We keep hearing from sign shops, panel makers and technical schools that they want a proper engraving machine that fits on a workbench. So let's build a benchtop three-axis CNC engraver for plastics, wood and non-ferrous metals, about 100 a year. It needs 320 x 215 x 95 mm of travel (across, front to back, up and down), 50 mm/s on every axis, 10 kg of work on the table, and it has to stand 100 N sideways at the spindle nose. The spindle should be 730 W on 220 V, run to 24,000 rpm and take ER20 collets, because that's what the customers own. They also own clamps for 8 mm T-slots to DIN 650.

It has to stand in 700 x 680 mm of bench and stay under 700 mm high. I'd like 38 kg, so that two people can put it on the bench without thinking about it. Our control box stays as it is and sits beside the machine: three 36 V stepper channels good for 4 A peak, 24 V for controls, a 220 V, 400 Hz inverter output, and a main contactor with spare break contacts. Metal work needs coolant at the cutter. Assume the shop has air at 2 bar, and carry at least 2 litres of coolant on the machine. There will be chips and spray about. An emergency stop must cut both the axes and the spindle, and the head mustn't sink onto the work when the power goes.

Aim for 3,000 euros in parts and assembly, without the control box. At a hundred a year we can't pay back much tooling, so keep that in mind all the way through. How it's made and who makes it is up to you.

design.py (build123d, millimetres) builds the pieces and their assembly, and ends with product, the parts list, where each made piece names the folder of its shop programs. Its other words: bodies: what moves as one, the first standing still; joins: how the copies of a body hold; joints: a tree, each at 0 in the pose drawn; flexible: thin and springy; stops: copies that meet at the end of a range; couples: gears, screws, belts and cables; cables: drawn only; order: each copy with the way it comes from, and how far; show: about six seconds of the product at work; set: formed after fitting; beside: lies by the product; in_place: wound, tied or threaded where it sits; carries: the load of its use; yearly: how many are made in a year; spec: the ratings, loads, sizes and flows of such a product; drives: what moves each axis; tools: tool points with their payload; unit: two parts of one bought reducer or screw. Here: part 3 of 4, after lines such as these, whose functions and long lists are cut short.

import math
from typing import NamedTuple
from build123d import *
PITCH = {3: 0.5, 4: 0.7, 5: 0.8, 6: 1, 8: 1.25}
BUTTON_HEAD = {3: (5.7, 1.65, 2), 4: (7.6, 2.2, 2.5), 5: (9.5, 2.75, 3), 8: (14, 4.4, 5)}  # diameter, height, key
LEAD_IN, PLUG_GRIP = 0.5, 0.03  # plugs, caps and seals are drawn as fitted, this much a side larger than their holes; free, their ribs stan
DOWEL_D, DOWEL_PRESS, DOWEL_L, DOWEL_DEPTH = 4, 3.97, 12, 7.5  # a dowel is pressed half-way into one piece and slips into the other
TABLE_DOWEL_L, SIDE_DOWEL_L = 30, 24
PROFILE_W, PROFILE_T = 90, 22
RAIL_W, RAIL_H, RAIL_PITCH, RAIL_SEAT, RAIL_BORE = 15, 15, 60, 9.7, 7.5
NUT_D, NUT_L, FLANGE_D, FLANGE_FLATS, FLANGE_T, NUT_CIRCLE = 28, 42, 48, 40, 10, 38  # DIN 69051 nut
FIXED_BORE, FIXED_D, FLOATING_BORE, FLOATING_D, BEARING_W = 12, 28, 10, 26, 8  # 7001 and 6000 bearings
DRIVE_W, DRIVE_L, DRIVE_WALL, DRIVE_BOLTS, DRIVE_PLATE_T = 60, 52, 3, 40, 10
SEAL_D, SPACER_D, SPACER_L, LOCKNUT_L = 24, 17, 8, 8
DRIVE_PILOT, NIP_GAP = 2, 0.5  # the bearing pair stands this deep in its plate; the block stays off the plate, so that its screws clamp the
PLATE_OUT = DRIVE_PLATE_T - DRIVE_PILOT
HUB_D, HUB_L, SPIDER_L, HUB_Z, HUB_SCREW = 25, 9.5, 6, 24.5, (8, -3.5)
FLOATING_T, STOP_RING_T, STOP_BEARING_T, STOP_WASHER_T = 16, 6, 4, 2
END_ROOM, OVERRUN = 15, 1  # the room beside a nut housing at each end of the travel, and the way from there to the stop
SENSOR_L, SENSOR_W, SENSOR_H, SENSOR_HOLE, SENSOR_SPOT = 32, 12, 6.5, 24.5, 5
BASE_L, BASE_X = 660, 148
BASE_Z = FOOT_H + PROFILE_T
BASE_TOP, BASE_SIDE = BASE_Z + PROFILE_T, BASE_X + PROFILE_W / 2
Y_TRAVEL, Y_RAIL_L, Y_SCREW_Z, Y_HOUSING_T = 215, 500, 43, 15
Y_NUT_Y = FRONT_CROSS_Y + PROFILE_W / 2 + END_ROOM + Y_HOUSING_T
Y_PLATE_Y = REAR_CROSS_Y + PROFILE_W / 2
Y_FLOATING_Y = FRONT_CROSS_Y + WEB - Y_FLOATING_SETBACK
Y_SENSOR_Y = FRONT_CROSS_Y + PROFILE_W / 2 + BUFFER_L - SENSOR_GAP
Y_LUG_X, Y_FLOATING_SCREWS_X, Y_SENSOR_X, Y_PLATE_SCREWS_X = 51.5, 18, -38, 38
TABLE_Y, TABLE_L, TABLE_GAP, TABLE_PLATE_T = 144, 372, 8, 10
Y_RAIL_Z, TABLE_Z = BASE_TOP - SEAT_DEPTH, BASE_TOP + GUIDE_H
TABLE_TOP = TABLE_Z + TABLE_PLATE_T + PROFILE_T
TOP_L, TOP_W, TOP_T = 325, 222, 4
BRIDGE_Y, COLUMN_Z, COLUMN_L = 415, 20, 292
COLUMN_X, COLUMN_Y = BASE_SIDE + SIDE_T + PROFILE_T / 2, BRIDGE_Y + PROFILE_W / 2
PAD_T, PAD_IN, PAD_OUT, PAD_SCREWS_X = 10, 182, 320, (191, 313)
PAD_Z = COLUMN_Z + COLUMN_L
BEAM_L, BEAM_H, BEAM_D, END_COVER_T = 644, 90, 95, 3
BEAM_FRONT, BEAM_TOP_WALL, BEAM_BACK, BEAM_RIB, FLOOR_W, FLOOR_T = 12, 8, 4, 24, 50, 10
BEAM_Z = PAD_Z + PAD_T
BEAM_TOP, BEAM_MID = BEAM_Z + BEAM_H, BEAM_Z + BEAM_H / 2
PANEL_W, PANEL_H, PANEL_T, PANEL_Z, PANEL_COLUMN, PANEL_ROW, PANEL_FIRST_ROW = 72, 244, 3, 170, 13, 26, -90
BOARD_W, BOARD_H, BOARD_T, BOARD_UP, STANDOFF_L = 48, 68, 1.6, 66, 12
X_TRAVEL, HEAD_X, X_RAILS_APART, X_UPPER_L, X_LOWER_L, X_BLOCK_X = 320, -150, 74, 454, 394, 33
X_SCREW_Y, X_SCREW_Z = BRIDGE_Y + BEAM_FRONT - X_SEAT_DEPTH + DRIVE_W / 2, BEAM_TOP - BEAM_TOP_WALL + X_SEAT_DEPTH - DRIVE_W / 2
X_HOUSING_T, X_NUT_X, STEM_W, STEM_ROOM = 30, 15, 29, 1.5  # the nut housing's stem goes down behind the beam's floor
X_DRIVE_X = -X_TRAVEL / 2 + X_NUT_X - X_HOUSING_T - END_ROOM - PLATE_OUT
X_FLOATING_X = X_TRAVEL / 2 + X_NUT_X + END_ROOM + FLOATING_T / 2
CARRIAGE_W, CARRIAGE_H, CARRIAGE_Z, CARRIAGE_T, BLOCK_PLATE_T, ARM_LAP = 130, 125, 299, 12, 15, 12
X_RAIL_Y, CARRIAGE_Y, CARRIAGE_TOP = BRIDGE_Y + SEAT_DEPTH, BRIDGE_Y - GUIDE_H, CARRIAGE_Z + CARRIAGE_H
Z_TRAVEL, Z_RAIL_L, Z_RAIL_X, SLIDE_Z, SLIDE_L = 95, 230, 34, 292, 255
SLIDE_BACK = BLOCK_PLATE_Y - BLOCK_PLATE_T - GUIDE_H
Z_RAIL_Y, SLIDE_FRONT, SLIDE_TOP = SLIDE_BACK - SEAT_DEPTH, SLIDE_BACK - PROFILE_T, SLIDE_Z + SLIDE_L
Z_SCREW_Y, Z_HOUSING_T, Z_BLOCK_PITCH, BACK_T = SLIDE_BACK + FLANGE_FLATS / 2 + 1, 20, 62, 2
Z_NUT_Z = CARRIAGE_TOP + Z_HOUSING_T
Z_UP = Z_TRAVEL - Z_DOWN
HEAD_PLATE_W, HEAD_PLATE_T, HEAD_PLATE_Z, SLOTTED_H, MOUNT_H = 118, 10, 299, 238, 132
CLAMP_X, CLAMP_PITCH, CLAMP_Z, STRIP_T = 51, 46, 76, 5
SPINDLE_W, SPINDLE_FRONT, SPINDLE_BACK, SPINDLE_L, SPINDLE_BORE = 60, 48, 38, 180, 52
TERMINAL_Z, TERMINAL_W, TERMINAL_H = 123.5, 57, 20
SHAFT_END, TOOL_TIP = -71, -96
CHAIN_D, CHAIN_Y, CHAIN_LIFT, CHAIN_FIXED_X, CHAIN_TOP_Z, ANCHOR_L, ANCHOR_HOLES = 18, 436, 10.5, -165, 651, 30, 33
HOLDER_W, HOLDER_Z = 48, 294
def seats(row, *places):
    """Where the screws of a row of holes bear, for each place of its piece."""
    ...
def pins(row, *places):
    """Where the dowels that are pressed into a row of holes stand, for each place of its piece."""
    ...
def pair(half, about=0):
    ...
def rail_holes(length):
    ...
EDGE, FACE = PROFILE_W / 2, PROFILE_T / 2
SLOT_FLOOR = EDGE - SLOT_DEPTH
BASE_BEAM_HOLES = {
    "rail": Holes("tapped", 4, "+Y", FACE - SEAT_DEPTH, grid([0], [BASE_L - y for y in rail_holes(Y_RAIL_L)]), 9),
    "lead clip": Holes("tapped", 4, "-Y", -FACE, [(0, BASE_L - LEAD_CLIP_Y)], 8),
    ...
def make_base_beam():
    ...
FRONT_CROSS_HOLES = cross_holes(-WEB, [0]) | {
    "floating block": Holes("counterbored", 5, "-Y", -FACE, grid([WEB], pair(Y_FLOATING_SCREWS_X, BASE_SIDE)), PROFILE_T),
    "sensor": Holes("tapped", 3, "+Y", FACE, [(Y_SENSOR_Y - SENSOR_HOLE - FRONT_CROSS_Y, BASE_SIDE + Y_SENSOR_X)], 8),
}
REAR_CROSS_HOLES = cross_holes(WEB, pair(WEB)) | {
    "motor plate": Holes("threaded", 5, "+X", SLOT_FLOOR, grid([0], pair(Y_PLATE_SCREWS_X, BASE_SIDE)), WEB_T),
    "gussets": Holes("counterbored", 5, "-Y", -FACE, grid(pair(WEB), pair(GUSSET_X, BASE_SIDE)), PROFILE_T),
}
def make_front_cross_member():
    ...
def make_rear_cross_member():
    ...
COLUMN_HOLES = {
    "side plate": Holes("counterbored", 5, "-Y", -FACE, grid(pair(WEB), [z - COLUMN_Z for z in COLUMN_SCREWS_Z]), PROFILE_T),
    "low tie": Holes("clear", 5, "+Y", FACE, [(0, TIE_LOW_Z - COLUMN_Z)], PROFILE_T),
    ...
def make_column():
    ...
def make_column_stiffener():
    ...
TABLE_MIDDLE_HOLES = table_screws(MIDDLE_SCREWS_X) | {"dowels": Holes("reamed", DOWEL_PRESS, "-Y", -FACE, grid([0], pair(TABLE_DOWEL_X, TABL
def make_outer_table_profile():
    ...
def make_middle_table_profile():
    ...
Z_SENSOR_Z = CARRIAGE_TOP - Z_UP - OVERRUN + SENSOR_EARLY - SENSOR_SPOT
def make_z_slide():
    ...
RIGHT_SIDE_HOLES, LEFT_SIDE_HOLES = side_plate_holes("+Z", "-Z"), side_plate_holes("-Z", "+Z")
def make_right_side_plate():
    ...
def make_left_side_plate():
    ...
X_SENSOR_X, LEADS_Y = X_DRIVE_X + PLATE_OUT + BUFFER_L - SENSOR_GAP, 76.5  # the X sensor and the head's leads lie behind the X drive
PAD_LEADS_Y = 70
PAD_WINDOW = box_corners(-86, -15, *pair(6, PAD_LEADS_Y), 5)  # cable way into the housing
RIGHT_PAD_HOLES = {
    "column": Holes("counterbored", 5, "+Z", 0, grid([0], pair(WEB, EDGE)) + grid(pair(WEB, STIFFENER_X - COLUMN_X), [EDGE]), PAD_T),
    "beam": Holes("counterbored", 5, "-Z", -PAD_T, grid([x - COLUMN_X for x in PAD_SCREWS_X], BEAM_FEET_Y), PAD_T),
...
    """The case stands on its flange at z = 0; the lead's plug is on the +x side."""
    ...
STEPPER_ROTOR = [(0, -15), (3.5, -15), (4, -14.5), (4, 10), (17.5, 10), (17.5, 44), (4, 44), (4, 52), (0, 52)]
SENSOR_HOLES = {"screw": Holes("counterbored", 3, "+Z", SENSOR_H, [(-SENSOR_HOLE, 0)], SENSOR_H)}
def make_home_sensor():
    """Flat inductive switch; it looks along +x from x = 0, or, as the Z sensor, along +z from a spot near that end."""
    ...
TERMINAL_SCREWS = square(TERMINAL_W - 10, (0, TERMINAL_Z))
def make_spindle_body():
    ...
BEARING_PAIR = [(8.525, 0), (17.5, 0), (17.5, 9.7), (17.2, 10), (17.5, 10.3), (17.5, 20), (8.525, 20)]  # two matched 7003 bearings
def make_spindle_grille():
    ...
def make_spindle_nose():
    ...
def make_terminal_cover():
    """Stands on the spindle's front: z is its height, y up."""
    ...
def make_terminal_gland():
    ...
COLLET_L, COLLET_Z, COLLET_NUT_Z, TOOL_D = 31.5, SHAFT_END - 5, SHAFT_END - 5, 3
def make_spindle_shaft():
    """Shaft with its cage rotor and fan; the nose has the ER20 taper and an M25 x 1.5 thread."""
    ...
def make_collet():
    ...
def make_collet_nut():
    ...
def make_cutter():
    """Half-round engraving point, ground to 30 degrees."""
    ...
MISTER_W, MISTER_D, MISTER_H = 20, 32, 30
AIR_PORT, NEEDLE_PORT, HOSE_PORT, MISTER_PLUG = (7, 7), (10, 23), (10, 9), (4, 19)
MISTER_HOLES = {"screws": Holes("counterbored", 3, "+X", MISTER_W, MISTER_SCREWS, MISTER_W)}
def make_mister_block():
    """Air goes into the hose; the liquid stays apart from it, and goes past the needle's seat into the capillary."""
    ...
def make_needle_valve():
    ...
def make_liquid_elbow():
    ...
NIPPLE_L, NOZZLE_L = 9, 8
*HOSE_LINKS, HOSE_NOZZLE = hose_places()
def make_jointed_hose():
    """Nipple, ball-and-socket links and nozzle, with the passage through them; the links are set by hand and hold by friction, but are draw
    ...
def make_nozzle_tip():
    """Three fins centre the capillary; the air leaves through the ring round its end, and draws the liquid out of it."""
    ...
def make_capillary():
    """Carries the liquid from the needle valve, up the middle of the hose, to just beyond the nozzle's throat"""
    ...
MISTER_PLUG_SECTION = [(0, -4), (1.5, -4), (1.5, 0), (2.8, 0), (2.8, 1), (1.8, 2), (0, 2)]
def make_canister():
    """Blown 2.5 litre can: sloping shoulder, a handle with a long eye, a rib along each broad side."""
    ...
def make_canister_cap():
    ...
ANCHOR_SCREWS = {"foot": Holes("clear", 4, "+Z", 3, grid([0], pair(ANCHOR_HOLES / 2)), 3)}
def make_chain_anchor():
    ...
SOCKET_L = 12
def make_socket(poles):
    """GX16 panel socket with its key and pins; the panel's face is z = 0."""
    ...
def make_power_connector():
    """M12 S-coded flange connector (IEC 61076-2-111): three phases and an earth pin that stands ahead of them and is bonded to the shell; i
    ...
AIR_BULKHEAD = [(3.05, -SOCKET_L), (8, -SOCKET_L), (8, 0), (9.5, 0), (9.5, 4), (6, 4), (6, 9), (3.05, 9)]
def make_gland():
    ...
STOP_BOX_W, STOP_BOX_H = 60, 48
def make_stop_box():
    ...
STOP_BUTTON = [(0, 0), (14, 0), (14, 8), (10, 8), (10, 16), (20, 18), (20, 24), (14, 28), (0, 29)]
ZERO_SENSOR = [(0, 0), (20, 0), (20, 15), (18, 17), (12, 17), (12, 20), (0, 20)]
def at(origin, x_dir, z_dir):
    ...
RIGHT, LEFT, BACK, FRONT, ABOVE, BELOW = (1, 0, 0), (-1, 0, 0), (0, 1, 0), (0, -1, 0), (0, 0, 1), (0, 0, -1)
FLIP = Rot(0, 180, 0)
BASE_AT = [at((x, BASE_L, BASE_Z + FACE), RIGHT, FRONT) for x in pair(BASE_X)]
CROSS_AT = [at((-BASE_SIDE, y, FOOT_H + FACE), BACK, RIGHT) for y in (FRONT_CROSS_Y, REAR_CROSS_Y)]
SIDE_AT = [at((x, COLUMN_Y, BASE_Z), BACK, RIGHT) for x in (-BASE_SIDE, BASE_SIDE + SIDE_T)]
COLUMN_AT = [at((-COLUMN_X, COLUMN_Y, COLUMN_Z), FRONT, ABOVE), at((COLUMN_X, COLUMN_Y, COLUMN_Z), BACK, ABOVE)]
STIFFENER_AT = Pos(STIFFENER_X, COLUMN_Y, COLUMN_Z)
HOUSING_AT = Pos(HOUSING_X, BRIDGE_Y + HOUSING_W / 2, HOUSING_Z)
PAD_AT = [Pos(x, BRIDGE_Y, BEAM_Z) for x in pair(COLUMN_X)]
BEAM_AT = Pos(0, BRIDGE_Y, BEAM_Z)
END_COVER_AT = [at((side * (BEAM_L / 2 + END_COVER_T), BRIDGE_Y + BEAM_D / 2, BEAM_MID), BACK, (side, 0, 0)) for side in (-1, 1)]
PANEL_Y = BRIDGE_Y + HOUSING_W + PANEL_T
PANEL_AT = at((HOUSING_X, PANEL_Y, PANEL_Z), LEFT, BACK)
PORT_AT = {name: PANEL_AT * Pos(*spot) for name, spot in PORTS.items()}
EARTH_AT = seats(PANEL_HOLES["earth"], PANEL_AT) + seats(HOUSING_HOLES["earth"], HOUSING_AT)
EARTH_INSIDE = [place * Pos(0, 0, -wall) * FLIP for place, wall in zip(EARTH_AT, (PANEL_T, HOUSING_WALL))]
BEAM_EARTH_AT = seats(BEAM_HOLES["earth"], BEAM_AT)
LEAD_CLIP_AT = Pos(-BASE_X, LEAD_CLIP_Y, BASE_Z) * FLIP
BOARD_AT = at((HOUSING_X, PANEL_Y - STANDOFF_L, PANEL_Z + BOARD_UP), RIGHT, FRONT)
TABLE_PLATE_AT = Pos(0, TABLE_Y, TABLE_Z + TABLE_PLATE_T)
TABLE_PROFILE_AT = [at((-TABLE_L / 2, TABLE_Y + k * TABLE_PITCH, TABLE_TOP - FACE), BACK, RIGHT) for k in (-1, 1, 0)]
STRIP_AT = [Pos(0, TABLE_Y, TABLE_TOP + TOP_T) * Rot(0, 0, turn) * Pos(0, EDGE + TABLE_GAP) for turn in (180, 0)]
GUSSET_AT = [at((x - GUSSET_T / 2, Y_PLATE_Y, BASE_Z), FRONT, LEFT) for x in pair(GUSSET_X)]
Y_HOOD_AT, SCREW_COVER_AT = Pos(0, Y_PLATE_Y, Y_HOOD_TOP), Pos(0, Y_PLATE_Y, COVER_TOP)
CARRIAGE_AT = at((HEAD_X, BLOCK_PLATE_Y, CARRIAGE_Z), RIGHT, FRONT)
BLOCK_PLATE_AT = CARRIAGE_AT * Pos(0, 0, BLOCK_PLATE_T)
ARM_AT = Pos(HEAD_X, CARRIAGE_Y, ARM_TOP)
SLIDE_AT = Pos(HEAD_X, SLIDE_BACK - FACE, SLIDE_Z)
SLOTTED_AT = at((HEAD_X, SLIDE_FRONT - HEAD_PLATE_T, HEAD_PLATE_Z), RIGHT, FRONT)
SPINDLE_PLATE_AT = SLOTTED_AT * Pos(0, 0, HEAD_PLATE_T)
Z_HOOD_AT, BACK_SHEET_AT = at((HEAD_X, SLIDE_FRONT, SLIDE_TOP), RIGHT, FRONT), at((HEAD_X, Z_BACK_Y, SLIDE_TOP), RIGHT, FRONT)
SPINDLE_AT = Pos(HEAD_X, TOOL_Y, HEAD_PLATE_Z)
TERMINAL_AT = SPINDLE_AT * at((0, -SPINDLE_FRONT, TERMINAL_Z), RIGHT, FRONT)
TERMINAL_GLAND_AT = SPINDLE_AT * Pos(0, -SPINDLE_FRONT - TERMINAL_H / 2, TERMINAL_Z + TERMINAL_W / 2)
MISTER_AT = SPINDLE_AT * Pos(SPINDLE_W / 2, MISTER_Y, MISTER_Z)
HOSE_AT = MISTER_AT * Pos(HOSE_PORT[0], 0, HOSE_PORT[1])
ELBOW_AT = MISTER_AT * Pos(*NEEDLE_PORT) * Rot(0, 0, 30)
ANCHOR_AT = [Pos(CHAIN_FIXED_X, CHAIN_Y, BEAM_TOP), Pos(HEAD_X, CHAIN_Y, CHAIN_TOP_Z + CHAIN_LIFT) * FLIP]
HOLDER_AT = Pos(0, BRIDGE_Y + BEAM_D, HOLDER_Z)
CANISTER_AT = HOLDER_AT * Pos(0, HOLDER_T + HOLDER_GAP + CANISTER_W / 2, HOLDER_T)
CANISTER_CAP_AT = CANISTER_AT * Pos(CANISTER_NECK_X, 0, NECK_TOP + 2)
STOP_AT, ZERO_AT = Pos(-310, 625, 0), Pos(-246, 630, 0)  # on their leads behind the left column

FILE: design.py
# Lists of three run X, Y, Z.
DRIVE_AT = [at((X_DRIVE_X, X_SCREW_Y, X_SCREW_Z), FRONT, LEFT), at((0, Y_PLATE_Y + PLATE_OUT, Y_SCREW_Z), RIGHT, BACK), Pos(HEAD_X, Z_SCREW_Y, SLIDE_TOP + PLATE_OUT)]
DRIVE_PLATE_AT = [place * Pos(0, 0, DRIVE_PILOT) * Rot(0, 0, turn) for place, turn in zip(DRIVE_AT, (0, 180, 0))]
MOTOR_AT = [place * Pos(0, 0, DRIVE_L) * Rot(0, 0, 180) for place in DRIVE_AT]
HUB_AT = [place * hub for place in DRIVE_AT for hub in (Pos(0, 0, HUB_Z), Pos(0, 0, HUB_Z + 2 * HUB_L + SPIDER_L) * FLIP)]
NUT_AT = [at((HEAD_X + X_NUT_X, X_SCREW_Y, X_SCREW_Z), BACK, RIGHT), at((0, Y_NUT_Y, Y_SCREW_Z), LEFT, BACK), Pos(HEAD_X, Z_SCREW_Y, Z_NUT_Z)]
SCREW_L = [X_FLOATING_X - BEARING_W / 2 - X_DRIVE_X, Y_PLATE_Y + PLATE_OUT - Y_FLOATING_Y - BEARING_W / 2, SLIDE_TOP + PLATE_OUT - (Z_NUT_Z - NUT_L + FLANGE_T - Z_UP - OVERRUN)]
FAR_END_AT = [place * Pos(0, 0, -length - held) for place, length, held in zip(DRIVE_AT, SCREW_L, FAR_END_L)]
FLOATING_AT = [at((X_FLOATING_X - FLOATING_T / 2, X_SCREW_Y, X_SCREW_Z), FRONT, LEFT), at((0, Y_FLOATING_Y + FLOATING_T / 2, Y_SCREW_Z), LEFT, BACK)]
BUFFER_AT = [place * Pos(*table["buffers"].spots[0]) * side for place, table, t in zip(NUT_AT, (X_NUT_HOLES, Y_NUT_HOLES), (X_HOUSING_T, Y_HOUSING_T))
             for side in (Pos(0, 0, -t) * FLIP, Pos())] + seats(Z_NUT_HOLES["buffers"], NUT_AT[2])
SENSOR_AT = [Pos(X_SENSOR_X, BRIDGE_Y + LEADS_Y, BEAM_Z), at((Y_SENSOR_X, Y_SENSOR_Y, BASE_Z), BACK, ABOVE), at((HEAD_X, SLIDE_BACK - SENSOR_H, Z_SENSOR_Z), BELOW, BACK)]

Y_RAIL_AT = [at((x, 0, Y_RAIL_Z), BACK, ABOVE) for x in pair(BASE_X)]
X_RAIL_AT = [at((-X_UPPER_L / 2, X_RAIL_Y, BEAM_Z + z), RIGHT, FRONT) for z in X_RAIL_Z]
Z_RAIL_AT = [at((x, Z_RAIL_Y, SLIDE_Z), ABOVE, BACK) for x in pair(Z_RAIL_X, HEAD_X)]
RAIL_HOLES_AT = {axis: [place * Pos(x, 0, RAIL_H) for place, length in rails for x in rail_holes(length)] for axis, rails in (
    ("X", zip(X_RAIL_AT, (X_LOWER_L, X_UPPER_L))), ("Y", zip(Y_RAIL_AT, [Y_RAIL_L] * 2)), ("Z", zip(Z_RAIL_AT, [Z_RAIL_L] * 2)))}
BLOCK_AT = ([at((HEAD_X + x, X_RAIL_Y, CARRIAGE_Z + z), (x, 0, 0), FRONT) for x, z in X_BLOCKS]
            + [at((x, TABLE_Y + y, Y_RAIL_Z), (0, y, 0), ABOVE) for x, y in TABLE_BLOCKS]
            + [at((HEAD_X + x, Z_RAIL_Y, CARRIAGE_Z + z), (0, 0, z - Z_BLOCK_PITCH), BACK) for x, z in Z_BLOCKS])
CAPPED = [(place, length) for places, length in ((BASE_AT, BASE_L), (CROSS_AT, 2 * BASE_SIDE), (TABLE_PROFILE_AT, TABLE_L)) for place in places]
CAP_AT = [place * end for place, length in CAPPED for end in (Pos(), Pos(0, 0, length) * FLIP)] + [STIFFENER_AT]

# The air line is tied behind the chain, and on the head to the coolant tube; the tie in the middle of the chain's bow isn't drawn
AIR_D, COOLANT_D = HEAD_LEADS["air"][1], 5
CHAIN_TIE_AT = [at((95, CHAIN_Y, BEAM_TOP + CHAIN_LIFT + 2), BACK, (1, 0, 0.15)), at((HEAD_X + 45, CHAIN_Y, CHAIN_TOP_Z), BACK, LEFT)]
LEAD_TIE_AT = [at((-215, 296, 524), (0.8, 0, 0.4), (0.25, -0.8, -0.5)), at((-135, 176, 466), (0.6, 0, 0.6), (0.7, -0.2, -0.7))]

# The short dowels, by the piece that they are pressed into
DOWELS = {
    "Front cross member-1": pins(FRONT_CROSS_HOLES["dowels"], CROSS_AT[0]),
    "Rear cross member-1": pins(REAR_CROSS_HOLES["dowels"], CROSS_AT[1]),
    **{f"Column-{k}": pins(COLUMN_HOLES["side dowels"], place) + pins(COLUMN_HOLES["pad dowel"], place) for k, place in enumerate(COLUMN_AT, 1)},
    "Bridge beam-1": pins(BEAM_HOLES["dowels"], BEAM_AT),
    "Carriage arm-1": pins(ARM_HOLES["dowels"], ARM_AT),
    "Carriage plate-1": pins(CARRIAGE_HOLES["plate dowels"], CARRIAGE_AT),
}
DOWEL_AT = [(piece, place) for piece, places in DOWELS.items() for place in places]
SIDE_DOWEL_AT = [seat * FLIP for table, place in zip((LEFT_SIDE_HOLES, RIGHT_SIDE_HOLES), SIDE_AT) for seat in seats(table["base dowels"], place)]

# Every set of screws: its standard and where they sit. All are zinc plated. Those of the frame, guides, drives and spindle go in with medium thread locker.
SCREWS = {
    "Base screw": ("ISO4762 M5x25", seats(BASE_BEAM_HOLES["cross"], *BASE_AT)),
    "Side plate screw": ("ISO4762 M5x25", seats(LEFT_SIDE_HOLES["base"], SIDE_AT[0]) + seats(RIGHT_SIDE_HOLES["base"], SIDE_AT[1])),
    "Column screw": ("ISO4762 M5x25", seats(COLUMN_HOLES["side plate"], *COLUMN_AT)),
    "Housing tie screw": ("ISO10642 M5x45", seats(LEFT_SIDE_HOLES["tie"], SIDE_AT[0])),
    "Low tie screw": ("ISO10642 M5x50", seats(RIGHT_SIDE_HOLES["tie"], SIDE_AT[1])),
    "High tie screw": ("ISO10642 M5x35", seats(COLUMN_HOLES["high tie"], *COLUMN_AT)),
    "Pad screw": ("ISO4762 M5x16", seats(LEFT_PAD_HOLES["column"], PAD_AT[0]) + seats(RIGHT_PAD_HOLES["column"], PAD_AT[1])),
    "Beam screw": ("ISO4762 M5x14", seats(LEFT_PAD_HOLES["beam"], PAD_AT[0]) + seats(RIGHT_PAD_HOLES["beam"], PAD_AT[1])),

    "End cover screw": ("ISO10642 M3x10", seats(END_COVER_HOLES["beam"], *END_COVER_AT)),
    "Blanking screw": ("ISO7380 M5x6", seats(BEAM_HOLES["blanking screw"], BEAM_AT) + seats(BEAM_HOLES["key"], BEAM_AT)),
    **{f"{axis} rail screw": ("ISO4762 M4x16", [place * Pos(0, 0, RAIL_SEAT - RAIL_H) for place in places]) for axis, places in RAIL_HOLES_AT.items()},
    "X block screw": ("ISO4762 M4x10", seats(CARRIAGE_HOLES["blocks"], CARRIAGE_AT)),
    "Y block screw": ("ISO4762 M4x8", seats(TABLE_PLATE_HOLES["blocks"], TABLE_PLATE_AT)),
    "Z block screw": ("ISO4762 M4x14", seats(BLOCK_PLATE_HOLES["blocks"], BLOCK_PLATE_AT)),
    "Bearing screw": ("ISO4762 M4x14", seats(BEARING_COVER_HOLES["block"], *DRIVE_PLATE_AT)),
    "Motor screw": ("ISO4762 M4x12", seats(MOTOR_FLANGE_HOLES["flange"], *MOTOR_AT)),
    "Coupling screw": ("ISO4762 M3x10", [place * Pos(*HUB_SCREW, HUB_L / 2) * Rot(90, 0, 0) for place in HUB_AT]),
    "Nut screw": ("ISO7380 M5x20", seats(NUT_HOLES["flange"], *NUT_AT)),
    "Sensor screw": ("ISO4762 M3x10", seats(SENSOR_HOLES["screw"], *SENSOR_AT)),
    "X drive screw": ("ISO7380 M5x16", seats(BEAM_HOLES["drive"], BEAM_AT)),
    "X floating block screw": ("ISO7380 M8x22", seats(BEAM_HOLES["floating block"], BEAM_AT)),
    "Y floating block screw": ("ISO4762 M5x25", seats(FRONT_CROSS_HOLES["floating block"], CROSS_AT[0])),
    "Y motor plate screw": ("ISO4762 M5x25", seats(Y_MOTOR_PLATE_HOLES["cross member"], DRIVE_PLATE_AT[1])),
    "Gusset screw": ("ISO4762 M5x14", seats(Y_MOTOR_PLATE_HOLES["gussets"], DRIVE_PLATE_AT[1])),
    "Gusset foot screw": ("ISO4762 M5x25", seats(REAR_CROSS_HOLES["gussets"], CROSS_AT[1])),
    "Cover screw": ("ISO7380 M4x8", [seat for row in SCREW_COVER_HOLES.values() for seat in seats(row, SCREW_COVER_AT)]),
    "Hood screw": ("ISO7380 M3x6", [seat for table, place in ((Y_HOOD_HOLES, Y_HOOD_AT), (Z_HOOD_HOLES, Z_HOOD_AT)) for row in table.values() for seat in seats(row, place)]),
    "Table screw": ("ISO4762 M5x14", seats(TABLE_PLATE_HOLES["profiles"], TABLE_PLATE_AT)),
    "Y housing screw": ("ISO4762 M5x14", seats(TABLE_PLATE_HOLES["nut housing"], TABLE_PLATE_AT)),
    "Arm screw": ("ISO4762 M5x16", seats(CARRIAGE_HOLES["arm"], CARRIAGE_AT)),
    "X housing screw": ("ISO4762 M6x25", seats(ARM_HOLES["nut housing"], ARM_AT)),
    "Block plate screw": ("ISO4762 M5x20", seats(BLOCK_PLATE_HOLES["carriage"], BLOCK_PLATE_AT)),
    "Channel screw": ("ISO10642 M5x16", seats(BLOCK_PLATE_HOLES["channel"], BLOCK_PLATE_AT)),
    "Z housing screw": ("ISO4762 M5x25", seats(Z_NUT_HOLES["carriage"], NUT_AT[2])),
    "Z motor plate screw": ("ISO4762 M5x16", seats(Z_MOTOR_PLATE_HOLES["slide"], DRIVE_PLATE_AT[2])),
    "Slotted plate screw": ("ISO10642 M5x20", seats(SLOTTED_HOLES["slide"], SLOTTED_AT)),
    "Edge screw": ("ISO7380 M4x8", seats(SLOTTED_HOLES["edge"], SLOTTED_AT)),
    "Clamp screw": ("ISO7380 M5x25", seats(SPINDLE_PLATE_HOLES["clamp"], SPINDLE_PLATE_AT)),
    "Spindle screw": ("ISO4762 M6x14", seats(SPINDLE_PLATE_HOLES["spindle"], SPINDLE_PLATE_AT)),
    "Terminal screw": ("ISO7380 M4x8", [TERMINAL_AT * Pos(x, z - TERMINAL_Z, 4) for x, z in TERMINAL_SCREWS]),
    "Mister screw": ("ISO4762 M3x22", seats(MISTER_HOLES["screws"], MISTER_AT)),
    "Back sheet screw": ("ISO7380 M4x8", seats(BACK_SHEET_HOLES["motor plate"], BACK_SHEET_AT)),
    "Pillar screw": ("ISO7380 M5x8", seats(BACK_SHEET_HOLES["pillars"], BACK_SHEET_AT)),
    "Clip screw": ("ISO7380 M4x8", seats(CLIP_HOLES["screw"], LEAD_CLIP_AT)),
    "Anchor screw": ("ISO7380 M4x8", seats(ANCHOR_SCREWS["foot"], *ANCHOR_AT)),
    "Holder screw": ("ISO7380 M5x12", seats(HOLDER_HOLES["beam"], HOLDER_AT)),
    "Panel screw": ("ISO7380 M3x6", seats(PANEL_HOLES["screws"], PANEL_AT)),
    "Earth screw": ("ISO7380 M4x10", EARTH_AT + [BEAM_EARTH_AT[0] * Pos(0, 0, 0.5)]),
    "Board screw": ("ISO7380 M3x6", seats(BOARD_HOLES["screws"], BOARD_AT)),
}


def copies(piece, places):
    return [place * piece for place in places]


def screws(name):
    return copies(make_screw(SCREWS[name][0]), SCREWS[name][1])


def along(places, *heights):
    return [place * Pos(0, 0, z) for place in places for z in heights]


if __name__ == "__main__":
    assembly = Compound(children=[
        *copies(make_base_beam(), BASE_AT),  # Base beam
        CROSS_AT[0] * make_front_cross_member(),  # Front cross member-1
        CROSS_AT[1] * make_rear_cross_member(),  # Rear cross member-1
        SIDE_AT[0] * make_left_side_plate(),  # Left side plate-1
        SIDE_AT[1] * make_right_side_plate(),  # Right side plate-1
        *copies(make_column(), COLUMN_AT),  # Column
        STIFFENER_AT * make_column_stiffener(),  # Column stiffener-1
        HOUSING_AT * make_junction_housing(),  # Junction housing-1
        *copies(make_round(RIVET_NUT), seats(HOUSING_HOLES["ties"], HOUSING_AT)),  # Tie nut
        PAD_AT[0] * make_left_pad(),  # Left pad-1
        PAD_AT[1] * make_right_pad(),  # Right pad-1
        BEAM_AT * make_bridge_beam(),  # Bridge beam-1
        *copies(make_end_cover(), END_COVER_AT),  # End cover
        PANEL_AT * make_connector_panel(),  # Connector panel-1
        BOARD_AT * make_sensor_board(),  # Sensor board-1
        *copies(make_drive_block(), DRIVE_AT),  # Drive block
        *copies(make_bearing_spacer(), DRIVE_AT),  # Bearing spacer
        DRIVE_PLATE_AT[0] * make_bearing_cover(),  # Bearing cover-1
        DRIVE_PLATE_AT[1] * make_y_motor_plate(),  # Y motor plate-1
        *copies(make_y_gusset(), GUSSET_AT),  # Y gusset
        DRIVE_PLATE_AT[2] * make_z_motor_plate(),  # Z motor plate-1
        FLOATING_AT[0] * make_x_floating_block(),  # X floating block-1
        FLOATING_AT[1] * make_y_floating_block(),  # Y floating block-1
        NUT_AT[0] * make_x_nut_housing(),  # X nut housing-1
        NUT_AT[1] * make_y_nut_housing(),  # Y nut housing-1
        NUT_AT[2] * make_z_nut_housing(),  # Z nut housing-1
        Y_HOOD_AT * make_y_hood(),  # Y hood-1
        SCREW_COVER_AT * make_screw_cover(),  # Screw cover-1
        TABLE_PLATE_AT * make_table_plate(),  # Table plate-1
        *copies(make_outer_table_profile(), TABLE_PROFILE_AT[:2]),  # Outer table profile
        TABLE_PROFILE_AT[2] * make_middle_table_profile(),  # Middle table profile-1
        STRIP_AT[0] * make_front_table_strip(),  # Front table strip-1
        STRIP_AT[1] * make_outer_table_strip(),  # Outer table strip-1
        Pos(0, TABLE_Y, TABLE_TOP + TOP_T) * make_middle_table_strip(),  # Middle table strip-1
        CARRIAGE_AT * make_carriage_plate(),  # Carriage plate-1
        BLOCK_PLATE_AT * make_block_plate(),  # Block plate-1
        ARM_AT * make_carriage_arm(),  # Carriage arm-1
        SLIDE_AT * make_z_slide(),  # Z slide-1
        SLOTTED_AT * make_slotted_plate(),  # Slotted plate-1
        SPINDLE_PLATE_AT * make_spindle_plate(),  # Spindle plate-1
        *copies(make_clamp_strip(), [SLOTTED_AT * Pos(x, CLAMP_Z, -HEAD_PLATE_T) for x in pair(CLAMP_X)]),  # Clamp strip
        Z_HOOD_AT * make_z_hood(),  # Z hood-1
        BACK_SHEET_AT * make_z_back_sheet(),  # Z back sheet-1
        HOLDER_AT * make_canister_holder(),  # Canister holder-1
        *copies(make_round(FOOT), [seat * FLIP for table, place in zip((FRONT_CROSS_HOLES, REAR_CROSS_HOLES), CROSS_AT) for seat in seats(table["feet"], place)]),  # Foot
        *copies(make_end_cap(), CAP_AT),  # End cap
        HOUSING_AT * make_housing_foot(),  # Housing foot-1
        *copies(make_dowel(TABLE_DOWEL_L), along(seats(TABLE_MIDDLE_HOLES["dowels"], TABLE_PROFILE_AT[2]), 1 - PROFILE_T)),  # Table dowel
        *copies(make_dowel(DOWEL_L), [place for _, place in DOWEL_AT]),  # Dowel
        *copies(make_dowel(SIDE_DOWEL_L), SIDE_DOWEL_AT),  # Side dowel
        X_RAIL_AT[0] * make_rail(X_LOWER_L),  # Lower X rail-1
        X_RAIL_AT[1] * make_rail(X_UPPER_L),  # Upper X rail-1
        *copies(make_rail(Y_RAIL_L), Y_RAIL_AT),  # Y rail
        *copies(make_rail(Z_RAIL_L), Z_RAIL_AT),  # Z rail
        *copies(make_round(RAIL_PLUG), RAIL_HOLES_AT["X"]),  # X rail plug
        *copies(make_round(RAIL_PLUG), RAIL_HOLES_AT["Y"]),  # Y rail plug
        *copies(make_round(RAIL_PLUG), RAIL_HOLES_AT["Z"]),  # Z rail plug
        *copies(make_guide_block(), BLOCK_AT),  # Guide block
        *copies(make_block_ends(), BLOCK_AT),  # Block ends
        DRIVE_AT[0] * make_ball_screw(SCREW_L[0], FAR_END_L[0]),  # X ball screw-1
        DRIVE_AT[1] * make_ball_screw(SCREW_L[1], FAR_END_L[1]),  # Y ball screw-1
        DRIVE_AT[2] * make_ball_screw(SCREW_L[2], FAR_END_L[2]),  # Z ball screw-1
        *copies(make_ball_nut(), NUT_AT),  # Ball nut
        *copies(make_ring(FIXED_BORE, 17.1, BEARING_W), along(DRIVE_AT, 0, BEARING_W)),  # Fixed bearing inner
        *copies(make_ring(17.7, FIXED_D, BEARING_W), along(DRIVE_AT, 0, BEARING_W)),  # Fixed bearing outer
        *copies(make_ring(FLOATING_BORE, 15.1, BEARING_W), FAR_END_AT[:2]),  # Floating bearing inner
        *copies(make_ring(15.7, FLOATING_D, BEARING_W), FAR_END_AT[:2]),  # Floating bearing outer
        *copies(make_circlip(), along(FAR_END_AT, -1.05)),  # Circlip
        FAR_END_AT[2] * make_ring(10.5, 20, STOP_WASHER_T),  # Stop washer-1
        FAR_END_AT[2] * Pos(0, 0, STOP_WASHER_T) * make_ring(FLOATING_BORE + 0.05, 24, STOP_BEARING_T),  # Stop bearing-1
        FAR_END_AT[2] * Pos(0, 0, STOP_L - STOP_RING_T) * make_ring(11, 25, STOP_RING_T),  # Stop ring-1
        *copies(make_ring(SPACER_D, SEAL_D + 2 * PLUG_GRIP, 3), along(DRIVE_AT, -6)),  # Shaft seal
        *copies(make_locknut(), along(DRIVE_AT, BEARINGS_L)),  # Locknut
        *copies(make_coupling_hub(), HUB_AT),  # Coupling hub
        *copies(make_coupling_spider(), along(DRIVE_AT, HUB_Z + HUB_L)),  # Coupling spider
        *copies(make_stepper(), MOTOR_AT),  # Stepper
        *copies(make_round(STEPPER_ROTOR), MOTOR_AT),  # Stepper rotor
        *copies(make_buffer(), BUFFER_AT),  # Buffer
        *copies(make_home_sensor(), SENSOR_AT[:2]),  # Home sensor
        SENSOR_AT[2] * make_home_sensor(),  # Z home sensor-1
        SPINDLE_AT * make_spindle_body(),  # Spindle body-1
        SPINDLE_AT * Pos(0, 0, 40) * make_ring(27.6, SPINDLE_BORE, 70),  # Spindle stator-1
        SPINDLE_AT * make_spindle_nose(),  # Spindle nose-1
        SPINDLE_AT * Pos(0, 0, -28) * make_round(BEARING_PAIR),  # Spindle front bearing-1
        SPINDLE_AT * Pos(0, 0, 142) * make_ring(12.05, 28, 8),  # Spindle rear bearing-1
        SPINDLE_AT * Pos(0, 0, SPINDLE_L) * make_spindle_grille(),  # Spindle grille-1
        TERMINAL_AT * make_terminal_cover(),  # Terminal cover-1
        TERMINAL_GLAND_AT * make_terminal_gland(),  # Terminal gland-1
        SPINDLE_AT * make_spindle_shaft(),  # Spindle shaft-1
        SPINDLE_AT * Pos(0, 0, COLLET_Z) * make_collet(),  # Collet-1
        SPINDLE_AT * Pos(0, 0, COLLET_NUT_Z) * make_collet_nut(),  # Collet nut-1
        SPINDLE_AT * Pos(0, 0, TOOL_TIP) * make_cutter(),  # Cutter-1
        MISTER_AT * make_mister_block(),  # Mister block-1
        MISTER_AT * Pos(*AIR_PORT, MISTER_H) * make_ring(6.1, 12, 4),  # Air collar-1
        MISTER_AT * Pos(*NEEDLE_PORT, MISTER_H) * make_needle_valve(),  # Needle valve-1
        MISTER_AT * Pos(*NEEDLE_PORT, MISTER_H + 20) * make_round([(2.5, 0), (5.5, 0), (5.5, 10), (4.5, 11), (0, 11), (0, 2), (2.5, 2)]),  # Needle knob-1
        ELBOW_AT * make_liquid_elbow(),  # Liquid elbow-1
        HOSE_AT * make_jointed_hose(),  # Jointed hose-1
        HOSE_AT * HOSE_NOZZLE * Pos(0, 0, NOZZLE_L) * make_nozzle_tip(),  # Nozzle tip-1
        HOSE_AT * make_capillary(),  # Capillary-1
        MISTER_AT * Pos(MISTER_PLUG[0], 0, MISTER_PLUG[1]) * Rot(90, 0, 0) * make_round(MISTER_PLUG_SECTION),  # Mister plug-1
        *copies(make_cable_tie(CHAIN_D, AIR_D), CHAIN_TIE_AT),  # Chain tie
        *copies(make_cable_tie(AIR_D, COOLANT_D), LEAD_TIE_AT),  # Lead tie
        CANISTER_AT * make_canister(),  # Canister-1
        CANISTER_CAP_AT * make_canister_cap(),  # Canister cap-1
        *copies(make_chain_anchor(), ANCHOR_AT),  # Chain anchor
        *copies(make_round(CLINCH_NUT), seats(BACK_SHEET_HOLES["anchor"], BACK_SHEET_AT)),  # Clinch nut
        BACK_SHEET_AT * Pos(*GROMMET_SPOT) * make_round(GROMMET),  # Grommet-1
        *copies(make_pillar(), along(seats(BACK_SHEET_HOLES["pillars"], BACK_SHEET_AT), -BACK_T)),  # Pillar
        BEAM_AT * Pos(0, 0, BEAM_H) * make_entry_seal(CABLE_SLOT, BEAM_TOP_WALL, HEAD_LEADS, SLOT_SQUEEZE),  # Slot grommet-1
        PAD_AT[0] * make_entry_seal(PAD_WINDOW, PAD_T, PAD_LEADS, PAD_SQUEEZE, -COLUMN_X),  # Pad grommet-1
        LEAD_CLIP_AT * make_lead_clip(),  # Lead clip-1
        *copies(make_socket(4), [PORT_AT[f"{axis} motor"] for axis in "XYZ"]),  # Power socket
        PORT_AT["spindle"] * make_power_connector(),  # Spindle socket-1
        PORT_AT["spindle"] * Pos(0, 0, -PANEL_T - 3) * make_hex_nut(16, 19, 3),  # Spindle socket nut-1
        PORT_AT["signals"] * make_socket(8),  # Signal socket-1
        PORT_AT["air"] * make_round(AIR_BULKHEAD),  # Air bulkhead-1
        *copies(make_hex_nut(16, 19, 3), along([PORT_AT[name] for name in PORTS if name not in [*GLANDS, "spindle"]], -PANEL_T - 3)),  # Socket nut
        *copies(make_gland(), [PORT_AT[name] for name in GLANDS]),  # Gland
        *copies(make_hex_nut(12, 15, 3), along([PORT_AT[name] for name in GLANDS], -PANEL_T - 3)),  # Gland nut
        *copies(make_ring(3, 4.2, STANDOFF_L), [seat * FLIP for seat in seats(PANEL_HOLES["standoffs"], PANEL_AT)]),  # Standoff

        *copies(make_ring(4.3, 8, 0.5), EARTH_INSIDE + BEAM_EARTH_AT),  # Earth washer
        *copies(make_hex_nut(4, 7, 3.2), along(EARTH_INSIDE, 0.5)),  # Earth nut
        STOP_AT * make_stop_box(),  # Stop box-1
        STOP_AT * Pos(0, 0, STOP_BOX_H) * make_round(STOP_BUTTON),  # Stop button-1
        ZERO_AT * make_round(ZERO_SENSOR),  # Zero sensor-1
        *screws("Base screw"),  # Base screw
        *screws("Side plate screw"),  # Side plate screw
        *screws("Column screw"),  # Column screw
        *screws("Housing tie screw"),  # Housing tie screw
        *screws("Low tie screw"),  # Low tie screw
        *screws("High tie screw"),  # High tie screw
        *screws("Pad screw"),  # Pad screw
        *screws("Beam screw"),  # Beam screw
        *screws("End cover screw"),  # End cover screw
        *screws("Blanking screw"),  # Blanking screw
        *screws("X rail screw"),  # X rail screw
        *screws("Y rail screw"),  # Y rail screw
        *screws("Z rail screw"),  # Z rail screw
        *screws("X block screw"),  # X block screw
        *screws("Y block screw"),  # Y block screw
        *screws("Z block screw"),  # Z block screw
        *screws("Bearing screw"),  # Bearing screw
        *screws("Motor screw"),  # Motor screw
        *screws("Coupling screw"),  # Coupling screw
        *screws("Nut screw"),  # Nut screw
        *screws("Sensor screw"),  # Sensor screw
        *screws("X drive screw"),  # X drive screw
        *screws("X floating block screw"),  # X floating block screw
        *screws("Y floating block screw"),  # Y floating block screw
        *screws("Y motor plate screw"),  # Y motor plate screw
        *screws("Gusset screw"),  # Gusset screw
        *screws("Gusset foot screw"),  # Gusset foot screw
        *screws("Cover screw"),  # Cover screw
        *screws("Hood screw"),  # Hood screw
        *screws("Table screw"),  # Table screw
        *screws("Y housing screw"),  # Y housing screw
        *screws("Arm screw"),  # Arm screw
        *screws("X housing screw"),  # X housing screw
        *screws("Block plate screw"),  # Block plate screw
        *screws("Channel screw"),  # Channel screw
        *screws("Z housing screw"),  # Z housing screw
        *screws("Z motor plate screw"),  # Z motor plate screw
        *screws("Slotted plate screw"),  # Slotted plate screw
        *screws("Edge screw"),  # Edge screw
        *screws("Clamp screw"),  # Clamp screw
        *screws("Spindle screw"),  # Spindle screw
        *screws("Terminal screw"),  # Terminal screw
        *screws("Mister screw"),  # Mister screw
        *screws("Back sheet screw"),  # Back sheet screw
        *screws("Pillar screw"),  # Pillar screw
        *screws("Clip screw"),  # Clip screw
        *screws("Anchor screw"),  # Anchor screw
        *screws("Holder screw"),  # Holder screw
        *screws("Panel screw"),  # Panel screw
        *screws("Earth screw"),  # Earth screw
        *screws("Board screw"),  # Board screw
    ])


# ---------------------------------------------------------------- cable ways
def spot(place, x=0, y=0, z=0):
    return tuple((place * Pos(x, y, z)).position)


def bent(body, d, *corners):
    """A cable of diameter d from corner to corner, with bends of a little over three diameters."""
    corners = [Vector(corner) for corner in corners]
    ways = [(b - a).normalized() for a, b in zip(corners, corners[1:])]
    points = [(corners[0], ways[0])]
    for corner, before, after in zip(corners[1:], ways, ways[1:]):
        reach = 3.2 * d * math.tan(math.radians(before.get_angle(after)) / 2)
        points += [(corner - before * reach, before), (corner + after * reach, after)]
    return [[body, tuple(point), tuple(way)] for point, way in points + [(corners[-1], ways[-1])]]


def hanging(body, first_way, *points, last_way):
    """A free length of cable that flows through its points."""
    ways = [first_way] + [tuple((Vector(b) - Vector(a)).normalized() + (Vector(c) - Vector(b)).normalized()) for a, b, c in zip(points, points[1:], points[2:])] + [last_way]
    return [[body, point, tuple(Vector(way).normalized())] for point, way in zip(points, ways)]


def tied(body, place, beside=0):
    """Where a lead goes through a cable tie."""
    return [body, spot(place, beside), tuple(place.z_axis.direction)]


CHAIN_Z, CHAIN_IN, CHAIN_OUT = BEAM_TOP + CHAIN_LIFT, CHAIN_FIXED_X - ANCHOR_L / 2, HEAD_X - ANCHOR_L / 2
AIR_TIED = [tied(body, place, (CHAIN_D + AIR_D) / 2) for body, place in zip(("frame", "slide"), CHAIN_TIE_AT)]
(LOW_TIE_X, _, LOW_TIE_Z), (TOP_TIE_X, _, _) = [spot(place) for place in CHAIN_TIE_AT]
CHAIN_END = ("slide", HEAD_X + ANCHOR_L / 2, CHAIN_TOP_Z, 180)  # body, x, z, heading
# 740 of chain lie between the anchors: enough for the right stop with the head up, and short enough to keep the bow over the bench
CHAIN_LOOP = [("frame", 65, CHAIN_Z, 0), ("frame", LOW_TIE_X, LOW_TIE_Z, 8), ("frame", 148, 447, 45), ("frame", 173, 504, 88), ("slide", TOP_TIE_X, CHAIN_TOP_Z, 180), CHAIN_END]
AIR_RUN, AIR_BOW = [("frame", -125, 434, 6), ("frame", -60, 438, 0), ("frame", 15, 430, -5)], [("frame", 140, 449, 47), ("frame", 160, 497, 90)]


def loop(points, y):
    return [[body, (x, y, z), tuple(Vector(RIGHT).rotate(Axis.Y, -heading))] for body, x, z, heading in points]


def inside(port):
    return spot(PORT_AT[port], z=-SOCKET_L)


def plug(name):
    return spot(BOARD_AT, *BOARD_PLUGS[name], BOARD_T + 7)


def level(point, y):
    return (point[0], y, point[2])


def through_pad(lead):
    """Straight up through the lead's hole in the pad's seal."""
    return [(PAD_LEADS[lead][0], BRIDGE_Y + PAD_LEADS_Y, z) for z in (PAD_Z - 14, BEAM_Z + 6)]


def to_head(lead, start, riser, y, z=CHAIN_Z):
    """From the panel up the housing, through the pad, behind the X motor, out of the beam's slot and over to the chain's fixed end."""
    x, d = HEAD_LEADS[lead]
    return bent("frame", d, start, level(start, riser[1]), riser, *through_pad(lead), (x, BRIDGE_Y + LEADS_Y, 345), (x, BRIDGE_Y + LEADS_Y, 446), (-212, y, z), (CHAIN_IN, y, z))


def through_gland(port, outside_y, inside_y):
    return level(inside(port), outside_y), level(inside(port), inside_y)


SPINDLE_LANE, MOTOR_LANE, SENSOR_LANE, AIR_LANE = CHAIN_Y - 4, CHAIN_Y + 2.2, CHAIN_Y + 6.4, CHAIN_Y + 13
GROMMET_X, _, GROMMET_Z = spot(BACK_SHEET_AT, *GROMMET_SPOT)
Z_LEAD_X, Z_LEAD_Y, _ = spot(DRIVE_PLATE_AT[2], *Z_LEAD_HOLE)
SENSOR_TAIL = [spot(place, -SENSOR_L, 0, SENSOR_H / 2) for place in SENSOR_AT]
RAIL_SLOT_X, RAIL_SLOT_Z = SLOT_FLOOR + 2.3 - BASE_X, BASE_Z + FACE
_, CLIP_Y, CLIP_Z = spot(LEAD_CLIP_AT, 0, -CLIP_REACH, CLIP_BORE / 2 + CLIP_T)
PANEL_STUD, FRAME_STUD = [spot(place, z=3.7) for place in EARTH_INSIDE]
STRAP_FROM, STRAP_TO = [spot(place, z=BUTTON_HEAD[4][1]) for place in SCREWS["Earth screw"][1][1:]]
X_PLUG, Y_PLUG = spot(MOTOR_AT[0], *MOTOR_LEAD), spot(MOTOR_AT[1], MOTOR_LEAD[0], -MOTOR_LEAD[1], MOTOR_LEAD[2])
GLAND_TOP, AIR_INLET, CAP_TOP = spot(TERMINAL_GLAND_AT, z=16), spot(MISTER_AT, *AIR_PORT, MISTER_H), spot(CANISTER_CAP_AT)

# Supply: all from the control box, whose cables end at the panel on the back of the left housing.
#   36 V, 9 A    three step drivers, 2.8 A a phase (4 A peak) -> GX16-4 sockets (7 A) -> 4 x 0.5 mm2 cables -> X, Y and Z steppers; no brakes, no encoders
#   220 V, 400 Hz, 3 A    inverter -> M12 power connector (630 V, 12 A) -> shielded 4 x 0.75 mm2 cable through the chain -> spindle and its shaft fan; the inverter's overload trip guards the winding
#   Earth    the connector's leading earth pin -> its shell, the spindle's body, the panel's stud, the housing's stud, and by a 4 mm2 strap the beam, each on bare metal under a toothed washer;
#            pads, columns, side plates and base are bonded to the beam through their bare, screwed joints; the mains fuse is in the control box; ring lugs aren't drawn
#   24 V, 0.2 A    control supply -> GX16-8 socket -> sensor board (fuse, pull-ups, filters) -> three inductive home sensors and the zero sensor, on 3 x 0.14 mm2 leads
#   Stop button    its break contact, on a 2 x AWG 22 (0.33 mm2) lead to the board, lies in the 24 V coil circuit of the contactor that feeds drivers and inverter;
#            as it drops, the contactor's break contacts short the Z motor's two windings
#   Air, 2 bar    bulkhead -> 6 mm line along the chain -> mister; the jet round the capillary's end draws coolant from the canister
CABLES = [
    (CHAIN_D, "#1b1b1f plastic", [["frame", (CHAIN_IN, CHAIN_Y, CHAIN_Z), RIGHT]] + loop(CHAIN_LOOP, CHAIN_Y)),
    (7, "#9a9da3 rubber", to_head("spindle", inside("spindle"), (-280, 440, 250), SPINDLE_LANE) + loop(CHAIN_LOOP, SPINDLE_LANE)
     + hanging("slide", LEFT, (CHAIN_OUT, SPINDLE_LANE, CHAIN_TOP_Z), (-205, 412, 618), (-216, 350, 574), (-217, 312, 551), (-203, 278, 530), (-172, 232, 508), GLAND_TOP, last_way=BELOW)),
    (5, "#9a9da3 rubber", to_head("Z motor", inside("Z motor"), (-242, 450, 262), MOTOR_LANE) + loop(CHAIN_LOOP, MOTOR_LANE)
     + bent("slide", 5, (CHAIN_OUT, MOTOR_LANE, CHAIN_TOP_Z), (GROMMET_X + 1.5, MOTOR_LANE, CHAIN_TOP_Z), (GROMMET_X + 1.5, Z_BACK_Y, GROMMET_Z + 1.5), spot(MOTOR_AT[2], MOTOR_LEAD[0], -MOTOR_LEAD[1], MOTOR_LEAD[2]))),
    (3, "black rubber", to_head("Z sensor", plug("Z sensor"), (-235, 465, 273), SENSOR_LANE) + loop(CHAIN_LOOP, SENSOR_LANE)
     + bent("slide", 3, (CHAIN_OUT, SENSOR_LANE, CHAIN_TOP_Z), (GROMMET_X - 2, SENSOR_LANE, CHAIN_TOP_Z), (GROMMET_X - 2, Z_BACK_Y + 8, GROMMET_Z - 2), (GROMMET_X - 2, 378, GROMMET_Z - 2), (GROMMET_X - 3, Z_LEAD_Y, 600),
            (Z_LEAD_X, Z_LEAD_Y, 572), (Z_LEAD_X, Z_LEAD_Y, 490), (HEAD_X - 14, SLIDE_BACK - 6, 468), (HEAD_X, SENSOR_TAIL[2][1], 452), SENSOR_TAIL[2])),
    (AIR_D, "black plastic", to_head("air", spot(PORT_AT["air"], z=-2), (-256, 438, 256), AIR_LANE, 439) + loop(AIR_RUN, AIR_LANE + 3) + AIR_TIED[:1] + loop(AIR_BOW, AIR_LANE + 3) + AIR_TIED[1:] + loop([CHAIN_END], AIR_LANE + 3)
     + hanging("slide", LEFT, (CHAIN_OUT - 5, AIR_LANE + 3, CHAIN_TOP_Z), (-213, 425, 612), (-224, 350, 564), last_way=(0, -0.8, -0.55)) + [tied("slide", LEAD_TIE_AT[0])]
     + [["slide", (-190, 228, 495), (0.5, -0.8, -0.4)], tied("slide", LEAD_TIE_AT[1])] + hanging("slide", (0.45, 0.2, -0.9), (-119, 182, 432), (-113, 203, 398), AIR_INLET, last_way=BELOW)),
    # The coolant tube is loose in the cap, which vents the can, and draws 40 out of it at the far end of X.
    (COOLANT_D, "#a59f98 plastic", hanging("frame", ABOVE, (*CAP_TOP[:2], HOLDER_Z + 9), spot(CANISTER_CAP_AT, z=-2), last_way=ABOVE) + [["frame", spot(CANISTER_CAP_AT, -2, -2, 12), (-0.3, -0.3, 0.9)]]
     + hanging("slide", (-0.3, -0.9, -0.2), (-208, 404, 576), (-216, 340, 555), last_way=(0, -0.85, -0.5)) + [tied("slide", LEAD_TIE_AT[0], (AIR_D + COOLANT_D) / 2)]
     + [["slide", (-184, 230, 496), (0.5, -0.8, -0.4)], tied("slide", LEAD_TIE_AT[1], (AIR_D + COOLANT_D) / 2)]
     + hanging("slide", (0.5, 0.35, -0.8), (-112, 192, 434), (-93, 228, 385), (-92, 238, 345), spot(ELBOW_AT, 5, 0, -14), last_way=tuple(Vector(LEFT).rotate(Axis.Z, 30)))),
    (5, "#9a9da3 rubber", bent("frame", 5, inside("X motor"), level(inside("X motor"), 457), (-292, 457, 262), *through_pad("X motor"), (*X_PLUG[:2], 352), X_PLUG)),
    (3, "black rubber", bent("frame", 3, plug("X sensor"), level(plug("X sensor"), 464), (-286, 464, 278), through_pad("X sensor")[0], (*through_pad("X sensor")[0][:2], 335), (-271, 490, 335),
                             (-262, *SENSOR_TAIL[0][1:]), SENSOR_TAIL[0])),
    (5, "#9a9da3 rubber", bent("frame", 5, Y_PLUG, (*Y_PLUG[:2], 5), (-MOTOR_LEAD[0], CLIP_Y + 1.5, 5), (-70, CLIP_Y + 1.5, 5),
                               (-120, CLIP_Y + 1.5, CLIP_Z), (-280, CLIP_Y + 1.5, CLIP_Z), *through_gland("Y motor lead", CLIP_Y + 1.5, 462), (-296, 462, 132), level(inside("Y motor"), 462), inside("Y motor"))),
    (3, "black rubber", bent("frame", 3, SENSOR_TAIL[1], level(SENSOR_TAIL[1], 158), (-70, 158, RAIL_SLOT_Z), (RAIL_SLOT_X, 158, RAIL_SLOT_Z), (RAIL_SLOT_X, 405, RAIL_SLOT_Z), (-92, 438, RAIL_SLOT_Z), (-92, 438, 2.5),
                             (-92, CLIP_Y - 2.5, 2.5), (-125, CLIP_Y - 2.5, CLIP_Z), (-254, CLIP_Y - 2.5, CLIP_Z), *through_gland("Y sensor lead", CLIP_Y - 2.5, 429), level(plug("Y sensor"), 429), plug("Y sensor"))),
    (5, "#9a9da3 rubber", bent("frame", 5, spot(STOP_AT, 0, -STOP_BOX_W / 2, 16), spot(STOP_AT, 0, -80, 16), *through_gland("stop lead", 542, 425), level(plug("stop"), 425), plug("stop"))),
    (3, "black rubber", bent("frame", 3, spot(ZERO_AT, 0, -20, 11), spot(ZERO_AT, 0, -88, 11), *through_gland("zero lead", 540, 423), level(plug("zero"), 423), plug("zero"))),
    (4, "#9a9da3 rubber", bent("frame", 4, inside("signals"), level(inside("signals"), 462), level(plug("signals"), 462), plug("signals"))),
    (2, "#8fb52a plastic", bent("frame", 2, spot(PORT_AT["spindle"], 3, -3, -SOCKET_L), spot(PORT_AT["spindle"], 3, -3, -22), level(PANEL_STUD, PANEL_Y - 22), PANEL_STUD)),
    (2, "#8fb52a plastic", bent("frame", 2, PANEL_STUD, level(PANEL_STUD, 470), (-299, 470, PANEL_STUD[2]), (-299, 470, FRAME_STUD[2]), level(FRAME_STUD, 470), FRAME_STUD)),
    (3, "#8fb52a plastic", bent("frame", 3, STRAP_FROM, level(STRAP_FROM, 526), level(STRAP_TO, 526), STRAP_TO)),
]


# ---------------------------------------------------------------- product
def some(piece, first, last=None):
    return [f"{piece}-{k}" for k in range(first, (last or first) + 1)]


def every(screw):
    return some(screw, 1, len(SCREWS[screw][1]))


def of_axis(piece, k, each=1):
    """The copies of a piece that belong to the X (0), Y (1) or Z (2) drive."""
    return some(piece, k * each + 1, (k + 1) * each)


def made(name, material, finish):
    return {name: {"folder": name.lower().replace(" ", "_"), "material": material, "finish": finish}}


def bought(what, material, finish, grams=None, threads=()):
    return {"bought": what, "material": material, "finish": finish} | ({"grams": grams} if grams else {}) | ({"threads": list(threads)} if threads else {})


def thread(male, d, pitch, z0, z1, x=0):
    return [{"male": male, "d": d, "pitch": pitch, "from": [x, 0, z0], "to": [x, 0, z1]}]


def tapped_holes(table):
    return [{"male": False, "d": row.size, "pitch": PITCH[row.size], "from": tuple(point), "to": tuple(point - row.outward() * row.depth)} for row in table.values() for point in row.points()]


def put(what, way=ABOVE, travel=60):
    return {"put": [what] if isinstance(what, str) else what, "from": tuple(way), "travel": travel}


def drive_in(screw, first=1, last=None):
    """Steps that drive a set of screws, each along its own axis."""
    standard, places = SCREWS[screw]
    ways = {}
    for k, place in list(enumerate(places, 1))[first - 1:last]:
        ways.setdefault(tuple(round(v) for v in place.z_axis.direction), []).append(f"{screw}-{k}")
    return [put(names, way, int(standard.split("x")[1]) + 12) for way, names in ways.items()]


def drive_in_axis(screw, k, each):
    return drive_in(screw, k * each + 1, (k + 1) * each)


def group(name, *steps):
    return {"group": name, "steps": list(steps)}


def cap_steps(first, last):
    return [put(f"End cap-{k}", -CAP_AT[k - 1].z_axis.direction, 20) for k in range(first, last + 1)]


def blocks(first, last):
    return some("Guide block", first, last) + some("Block ends", first, last)


def dowels(*pieces):
    return [f"Dowel-{k}" for k, (piece, _) in enumerate(DOWEL_AT, 1) if piece in pieces]


def press_dowels(*pieces):
    return [put(f"Dowel-{k}", place.z_axis.direction, DOWEL_L) for k, (piece, place) in enumerate(DOWEL_AT, 1) if piece in pieces]


def rail_steps(axis, rails, way):
    return [put(rails, way), *drive_in(f"{axis} rail screw"), put(some(f"{axis} rail plug", 1, len(RAIL_HOLES_AT[axis])), way, 10)]


DRIVE_PLATES = ["Bearing cover-1", "Y motor plate-1", "Z motor plate-1"]
STOP_PARTS = ["Stop ring-1", "Stop bearing-1", "Stop washer-1"]


def support_group(k):
    """A drive block with its bearing pair and plate. The bearing screws take 1 N m each, which clamps the outer rings with three times the peak thrust."""
    out = DRIVE_AT[k].z_axis.direction
    bearings = [put([f"Fixed bearing inner-{n}", f"Fixed bearing outer-{n}"], -out, 30) for n in (2 * k + 2, 2 * k + 1)]
    return group(f"{'XYZ'[k]} support", put(of_axis("Drive block", k)), *bearings, put("@Y bracket" if k == 1 else DRIVE_PLATES[k], -out), *drive_in_axis("Bearing screw", k, 4), put(of_axis("Shaft seal", k), -out, 100))


def screw_steps(k):
    """A ball screw gets its nut housing, buffers and far end."""
    axis, out = "XYZ"[k], DRIVE_AT[k].z_axis.direction
    rings = [[f"Floating bearing inner-{k + 1}", f"Floating bearing outer-{k + 1}"]] if k < 2 else STOP_PARTS
    buffers = [put(f"Buffer-{n}", BUFFER_AT[n - 1].z_axis.direction, 10) for n in range(2 * k + 1, min(2 * k + 3, 6))]
    return [put([f"{axis} ball screw-1", f"Ball nut-{k + 1}"]), put(f"{axis} nut housing-1", -NUT_AT[k].z_axis.direction, 420), *drive_in_axis("Nut screw", k, 6), *buffers,
            *[put(ring, -out, 20) for ring in rings], put(of_axis("Circlip", k), -out, 10)]


def motor_steps(k):
    """Its fixed end gets the support, the coupling and the motor."""
    out, side = DRIVE_AT[k].z_axis.direction, -DRIVE_AT[k].y_axis.direction
    return [put(of_axis("Bearing spacer", k), out), put(f"@{'XYZ'[k]} support", out), *(drive_in("Z motor plate screw") if k == 2 else []), put(of_axis("Locknut", k), out),
            put(of_axis("Coupling hub", k, 2) + of_axis("Coupling spider", k), out), put(of_axis("Stepper", k) + of_axis("Stepper rotor", k), out),
            *drive_in_axis("Motor screw", k, 4), put(of_axis("Coupling screw", k, 2), side, 40)]


def drive_steps(k):
    """The X and Y drives are built whole on the bench."""
    return [support_group(k), group(f"{'XY'[k]} drive", *screw_steps(k), *motor_steps(k), put(f"{'XY'[k]} floating block-1", -DRIVE_AT[k].z_axis.direction, 30))]


def turning(k):
    """What turns with a ball screw; on its needle bearing, the Z stop ring stands still once it meets the nut."""
    return ([f"{'XYZ'[k]} ball screw-1", *([f"Floating bearing inner-{k + 1}"] if k < 2 else STOP_PARTS)]
            + [name for piece in ("Bearing spacer", "Locknut", "Coupling spider", "Stepper rotor", "Circlip") for name in of_axis(piece, k)]
            + [name for piece in ("Fixed bearing inner", "Coupling hub", "Coupling screw") for name in of_axis(piece, k, 2)])


PAINT, BRIGHT, STEEL, BLACK = "#cfd3cd paint", "aluminium", "steel", "black plastic"
PROFILE_ALLOY, PLATE_ALLOY, SHEET_ALLOY, SHEET_STEEL = "aluminium 6063-T6", "aluminium 6061-T6", "aluminium 5052-H32", "steel DC01"
MADE = [
    (PROFILE_ALLOY, PAINT, ["Base beam", "Front cross member", "Rear cross member", "Column", "Column stiffener", "Z slide", "Bridge beam", "Junction housing"]),
    (PROFILE_ALLOY, BRIGHT, ["Outer table profile", "Middle table profile"]),
    (PLATE_ALLOY, PAINT, ["Left side plate", "Right side plate", "Left pad", "Right pad", "Y motor plate"]),
    (PLATE_ALLOY, BRIGHT, ["Table plate", "Drive block", "Bearing cover", "Z motor plate", "X floating block", "Y floating block", "X nut housing", "Y nut housing", "Z nut housing",
                           "Carriage plate", "Block plate", "Carriage arm", "Y gusset", "Slotted plate", "Spindle plate"]),
    (SHEET_ALLOY, PAINT, ["End cover", "Connector panel", "Canister holder"]),
    (SHEET_STEEL, PAINT, ["Y hood", "Z hood", "Z back sheet", "Screw cover"]),
    ("mild steel S235", "zinc steel", ["Clamp strip"]),
    ("stainless steel 303", "stainless steel", ["Bearing spacer"]),
    ("PVC", "#98989a plastic", ["Front table strip", "Outer table strip", "Middle table strip"]),
    ("FR4", "green plastic", ["Sensor board"]),
]
BALL_SCREW, STEPPER, COUPLING = "ball screw 16 x 5 C7 with preloaded flanged nut and wipers, ends machined", "stepper motor NEMA 23, 1.26 N m, 2.8 A, 36 V, shaft 8 x 15", "clamping jaw coupling 25 x 25, bores 8"
BLOCK, SPINDLE, MISTER, STOP = "linear guide block HGH15CA", "air-cooled spindle motor 220 V 730 W, 24000 rpm, ER20", "siphon mist coolant unit with needle valve and coaxial jointed hose", "emergency stop button in a box, 24 V 3 A"
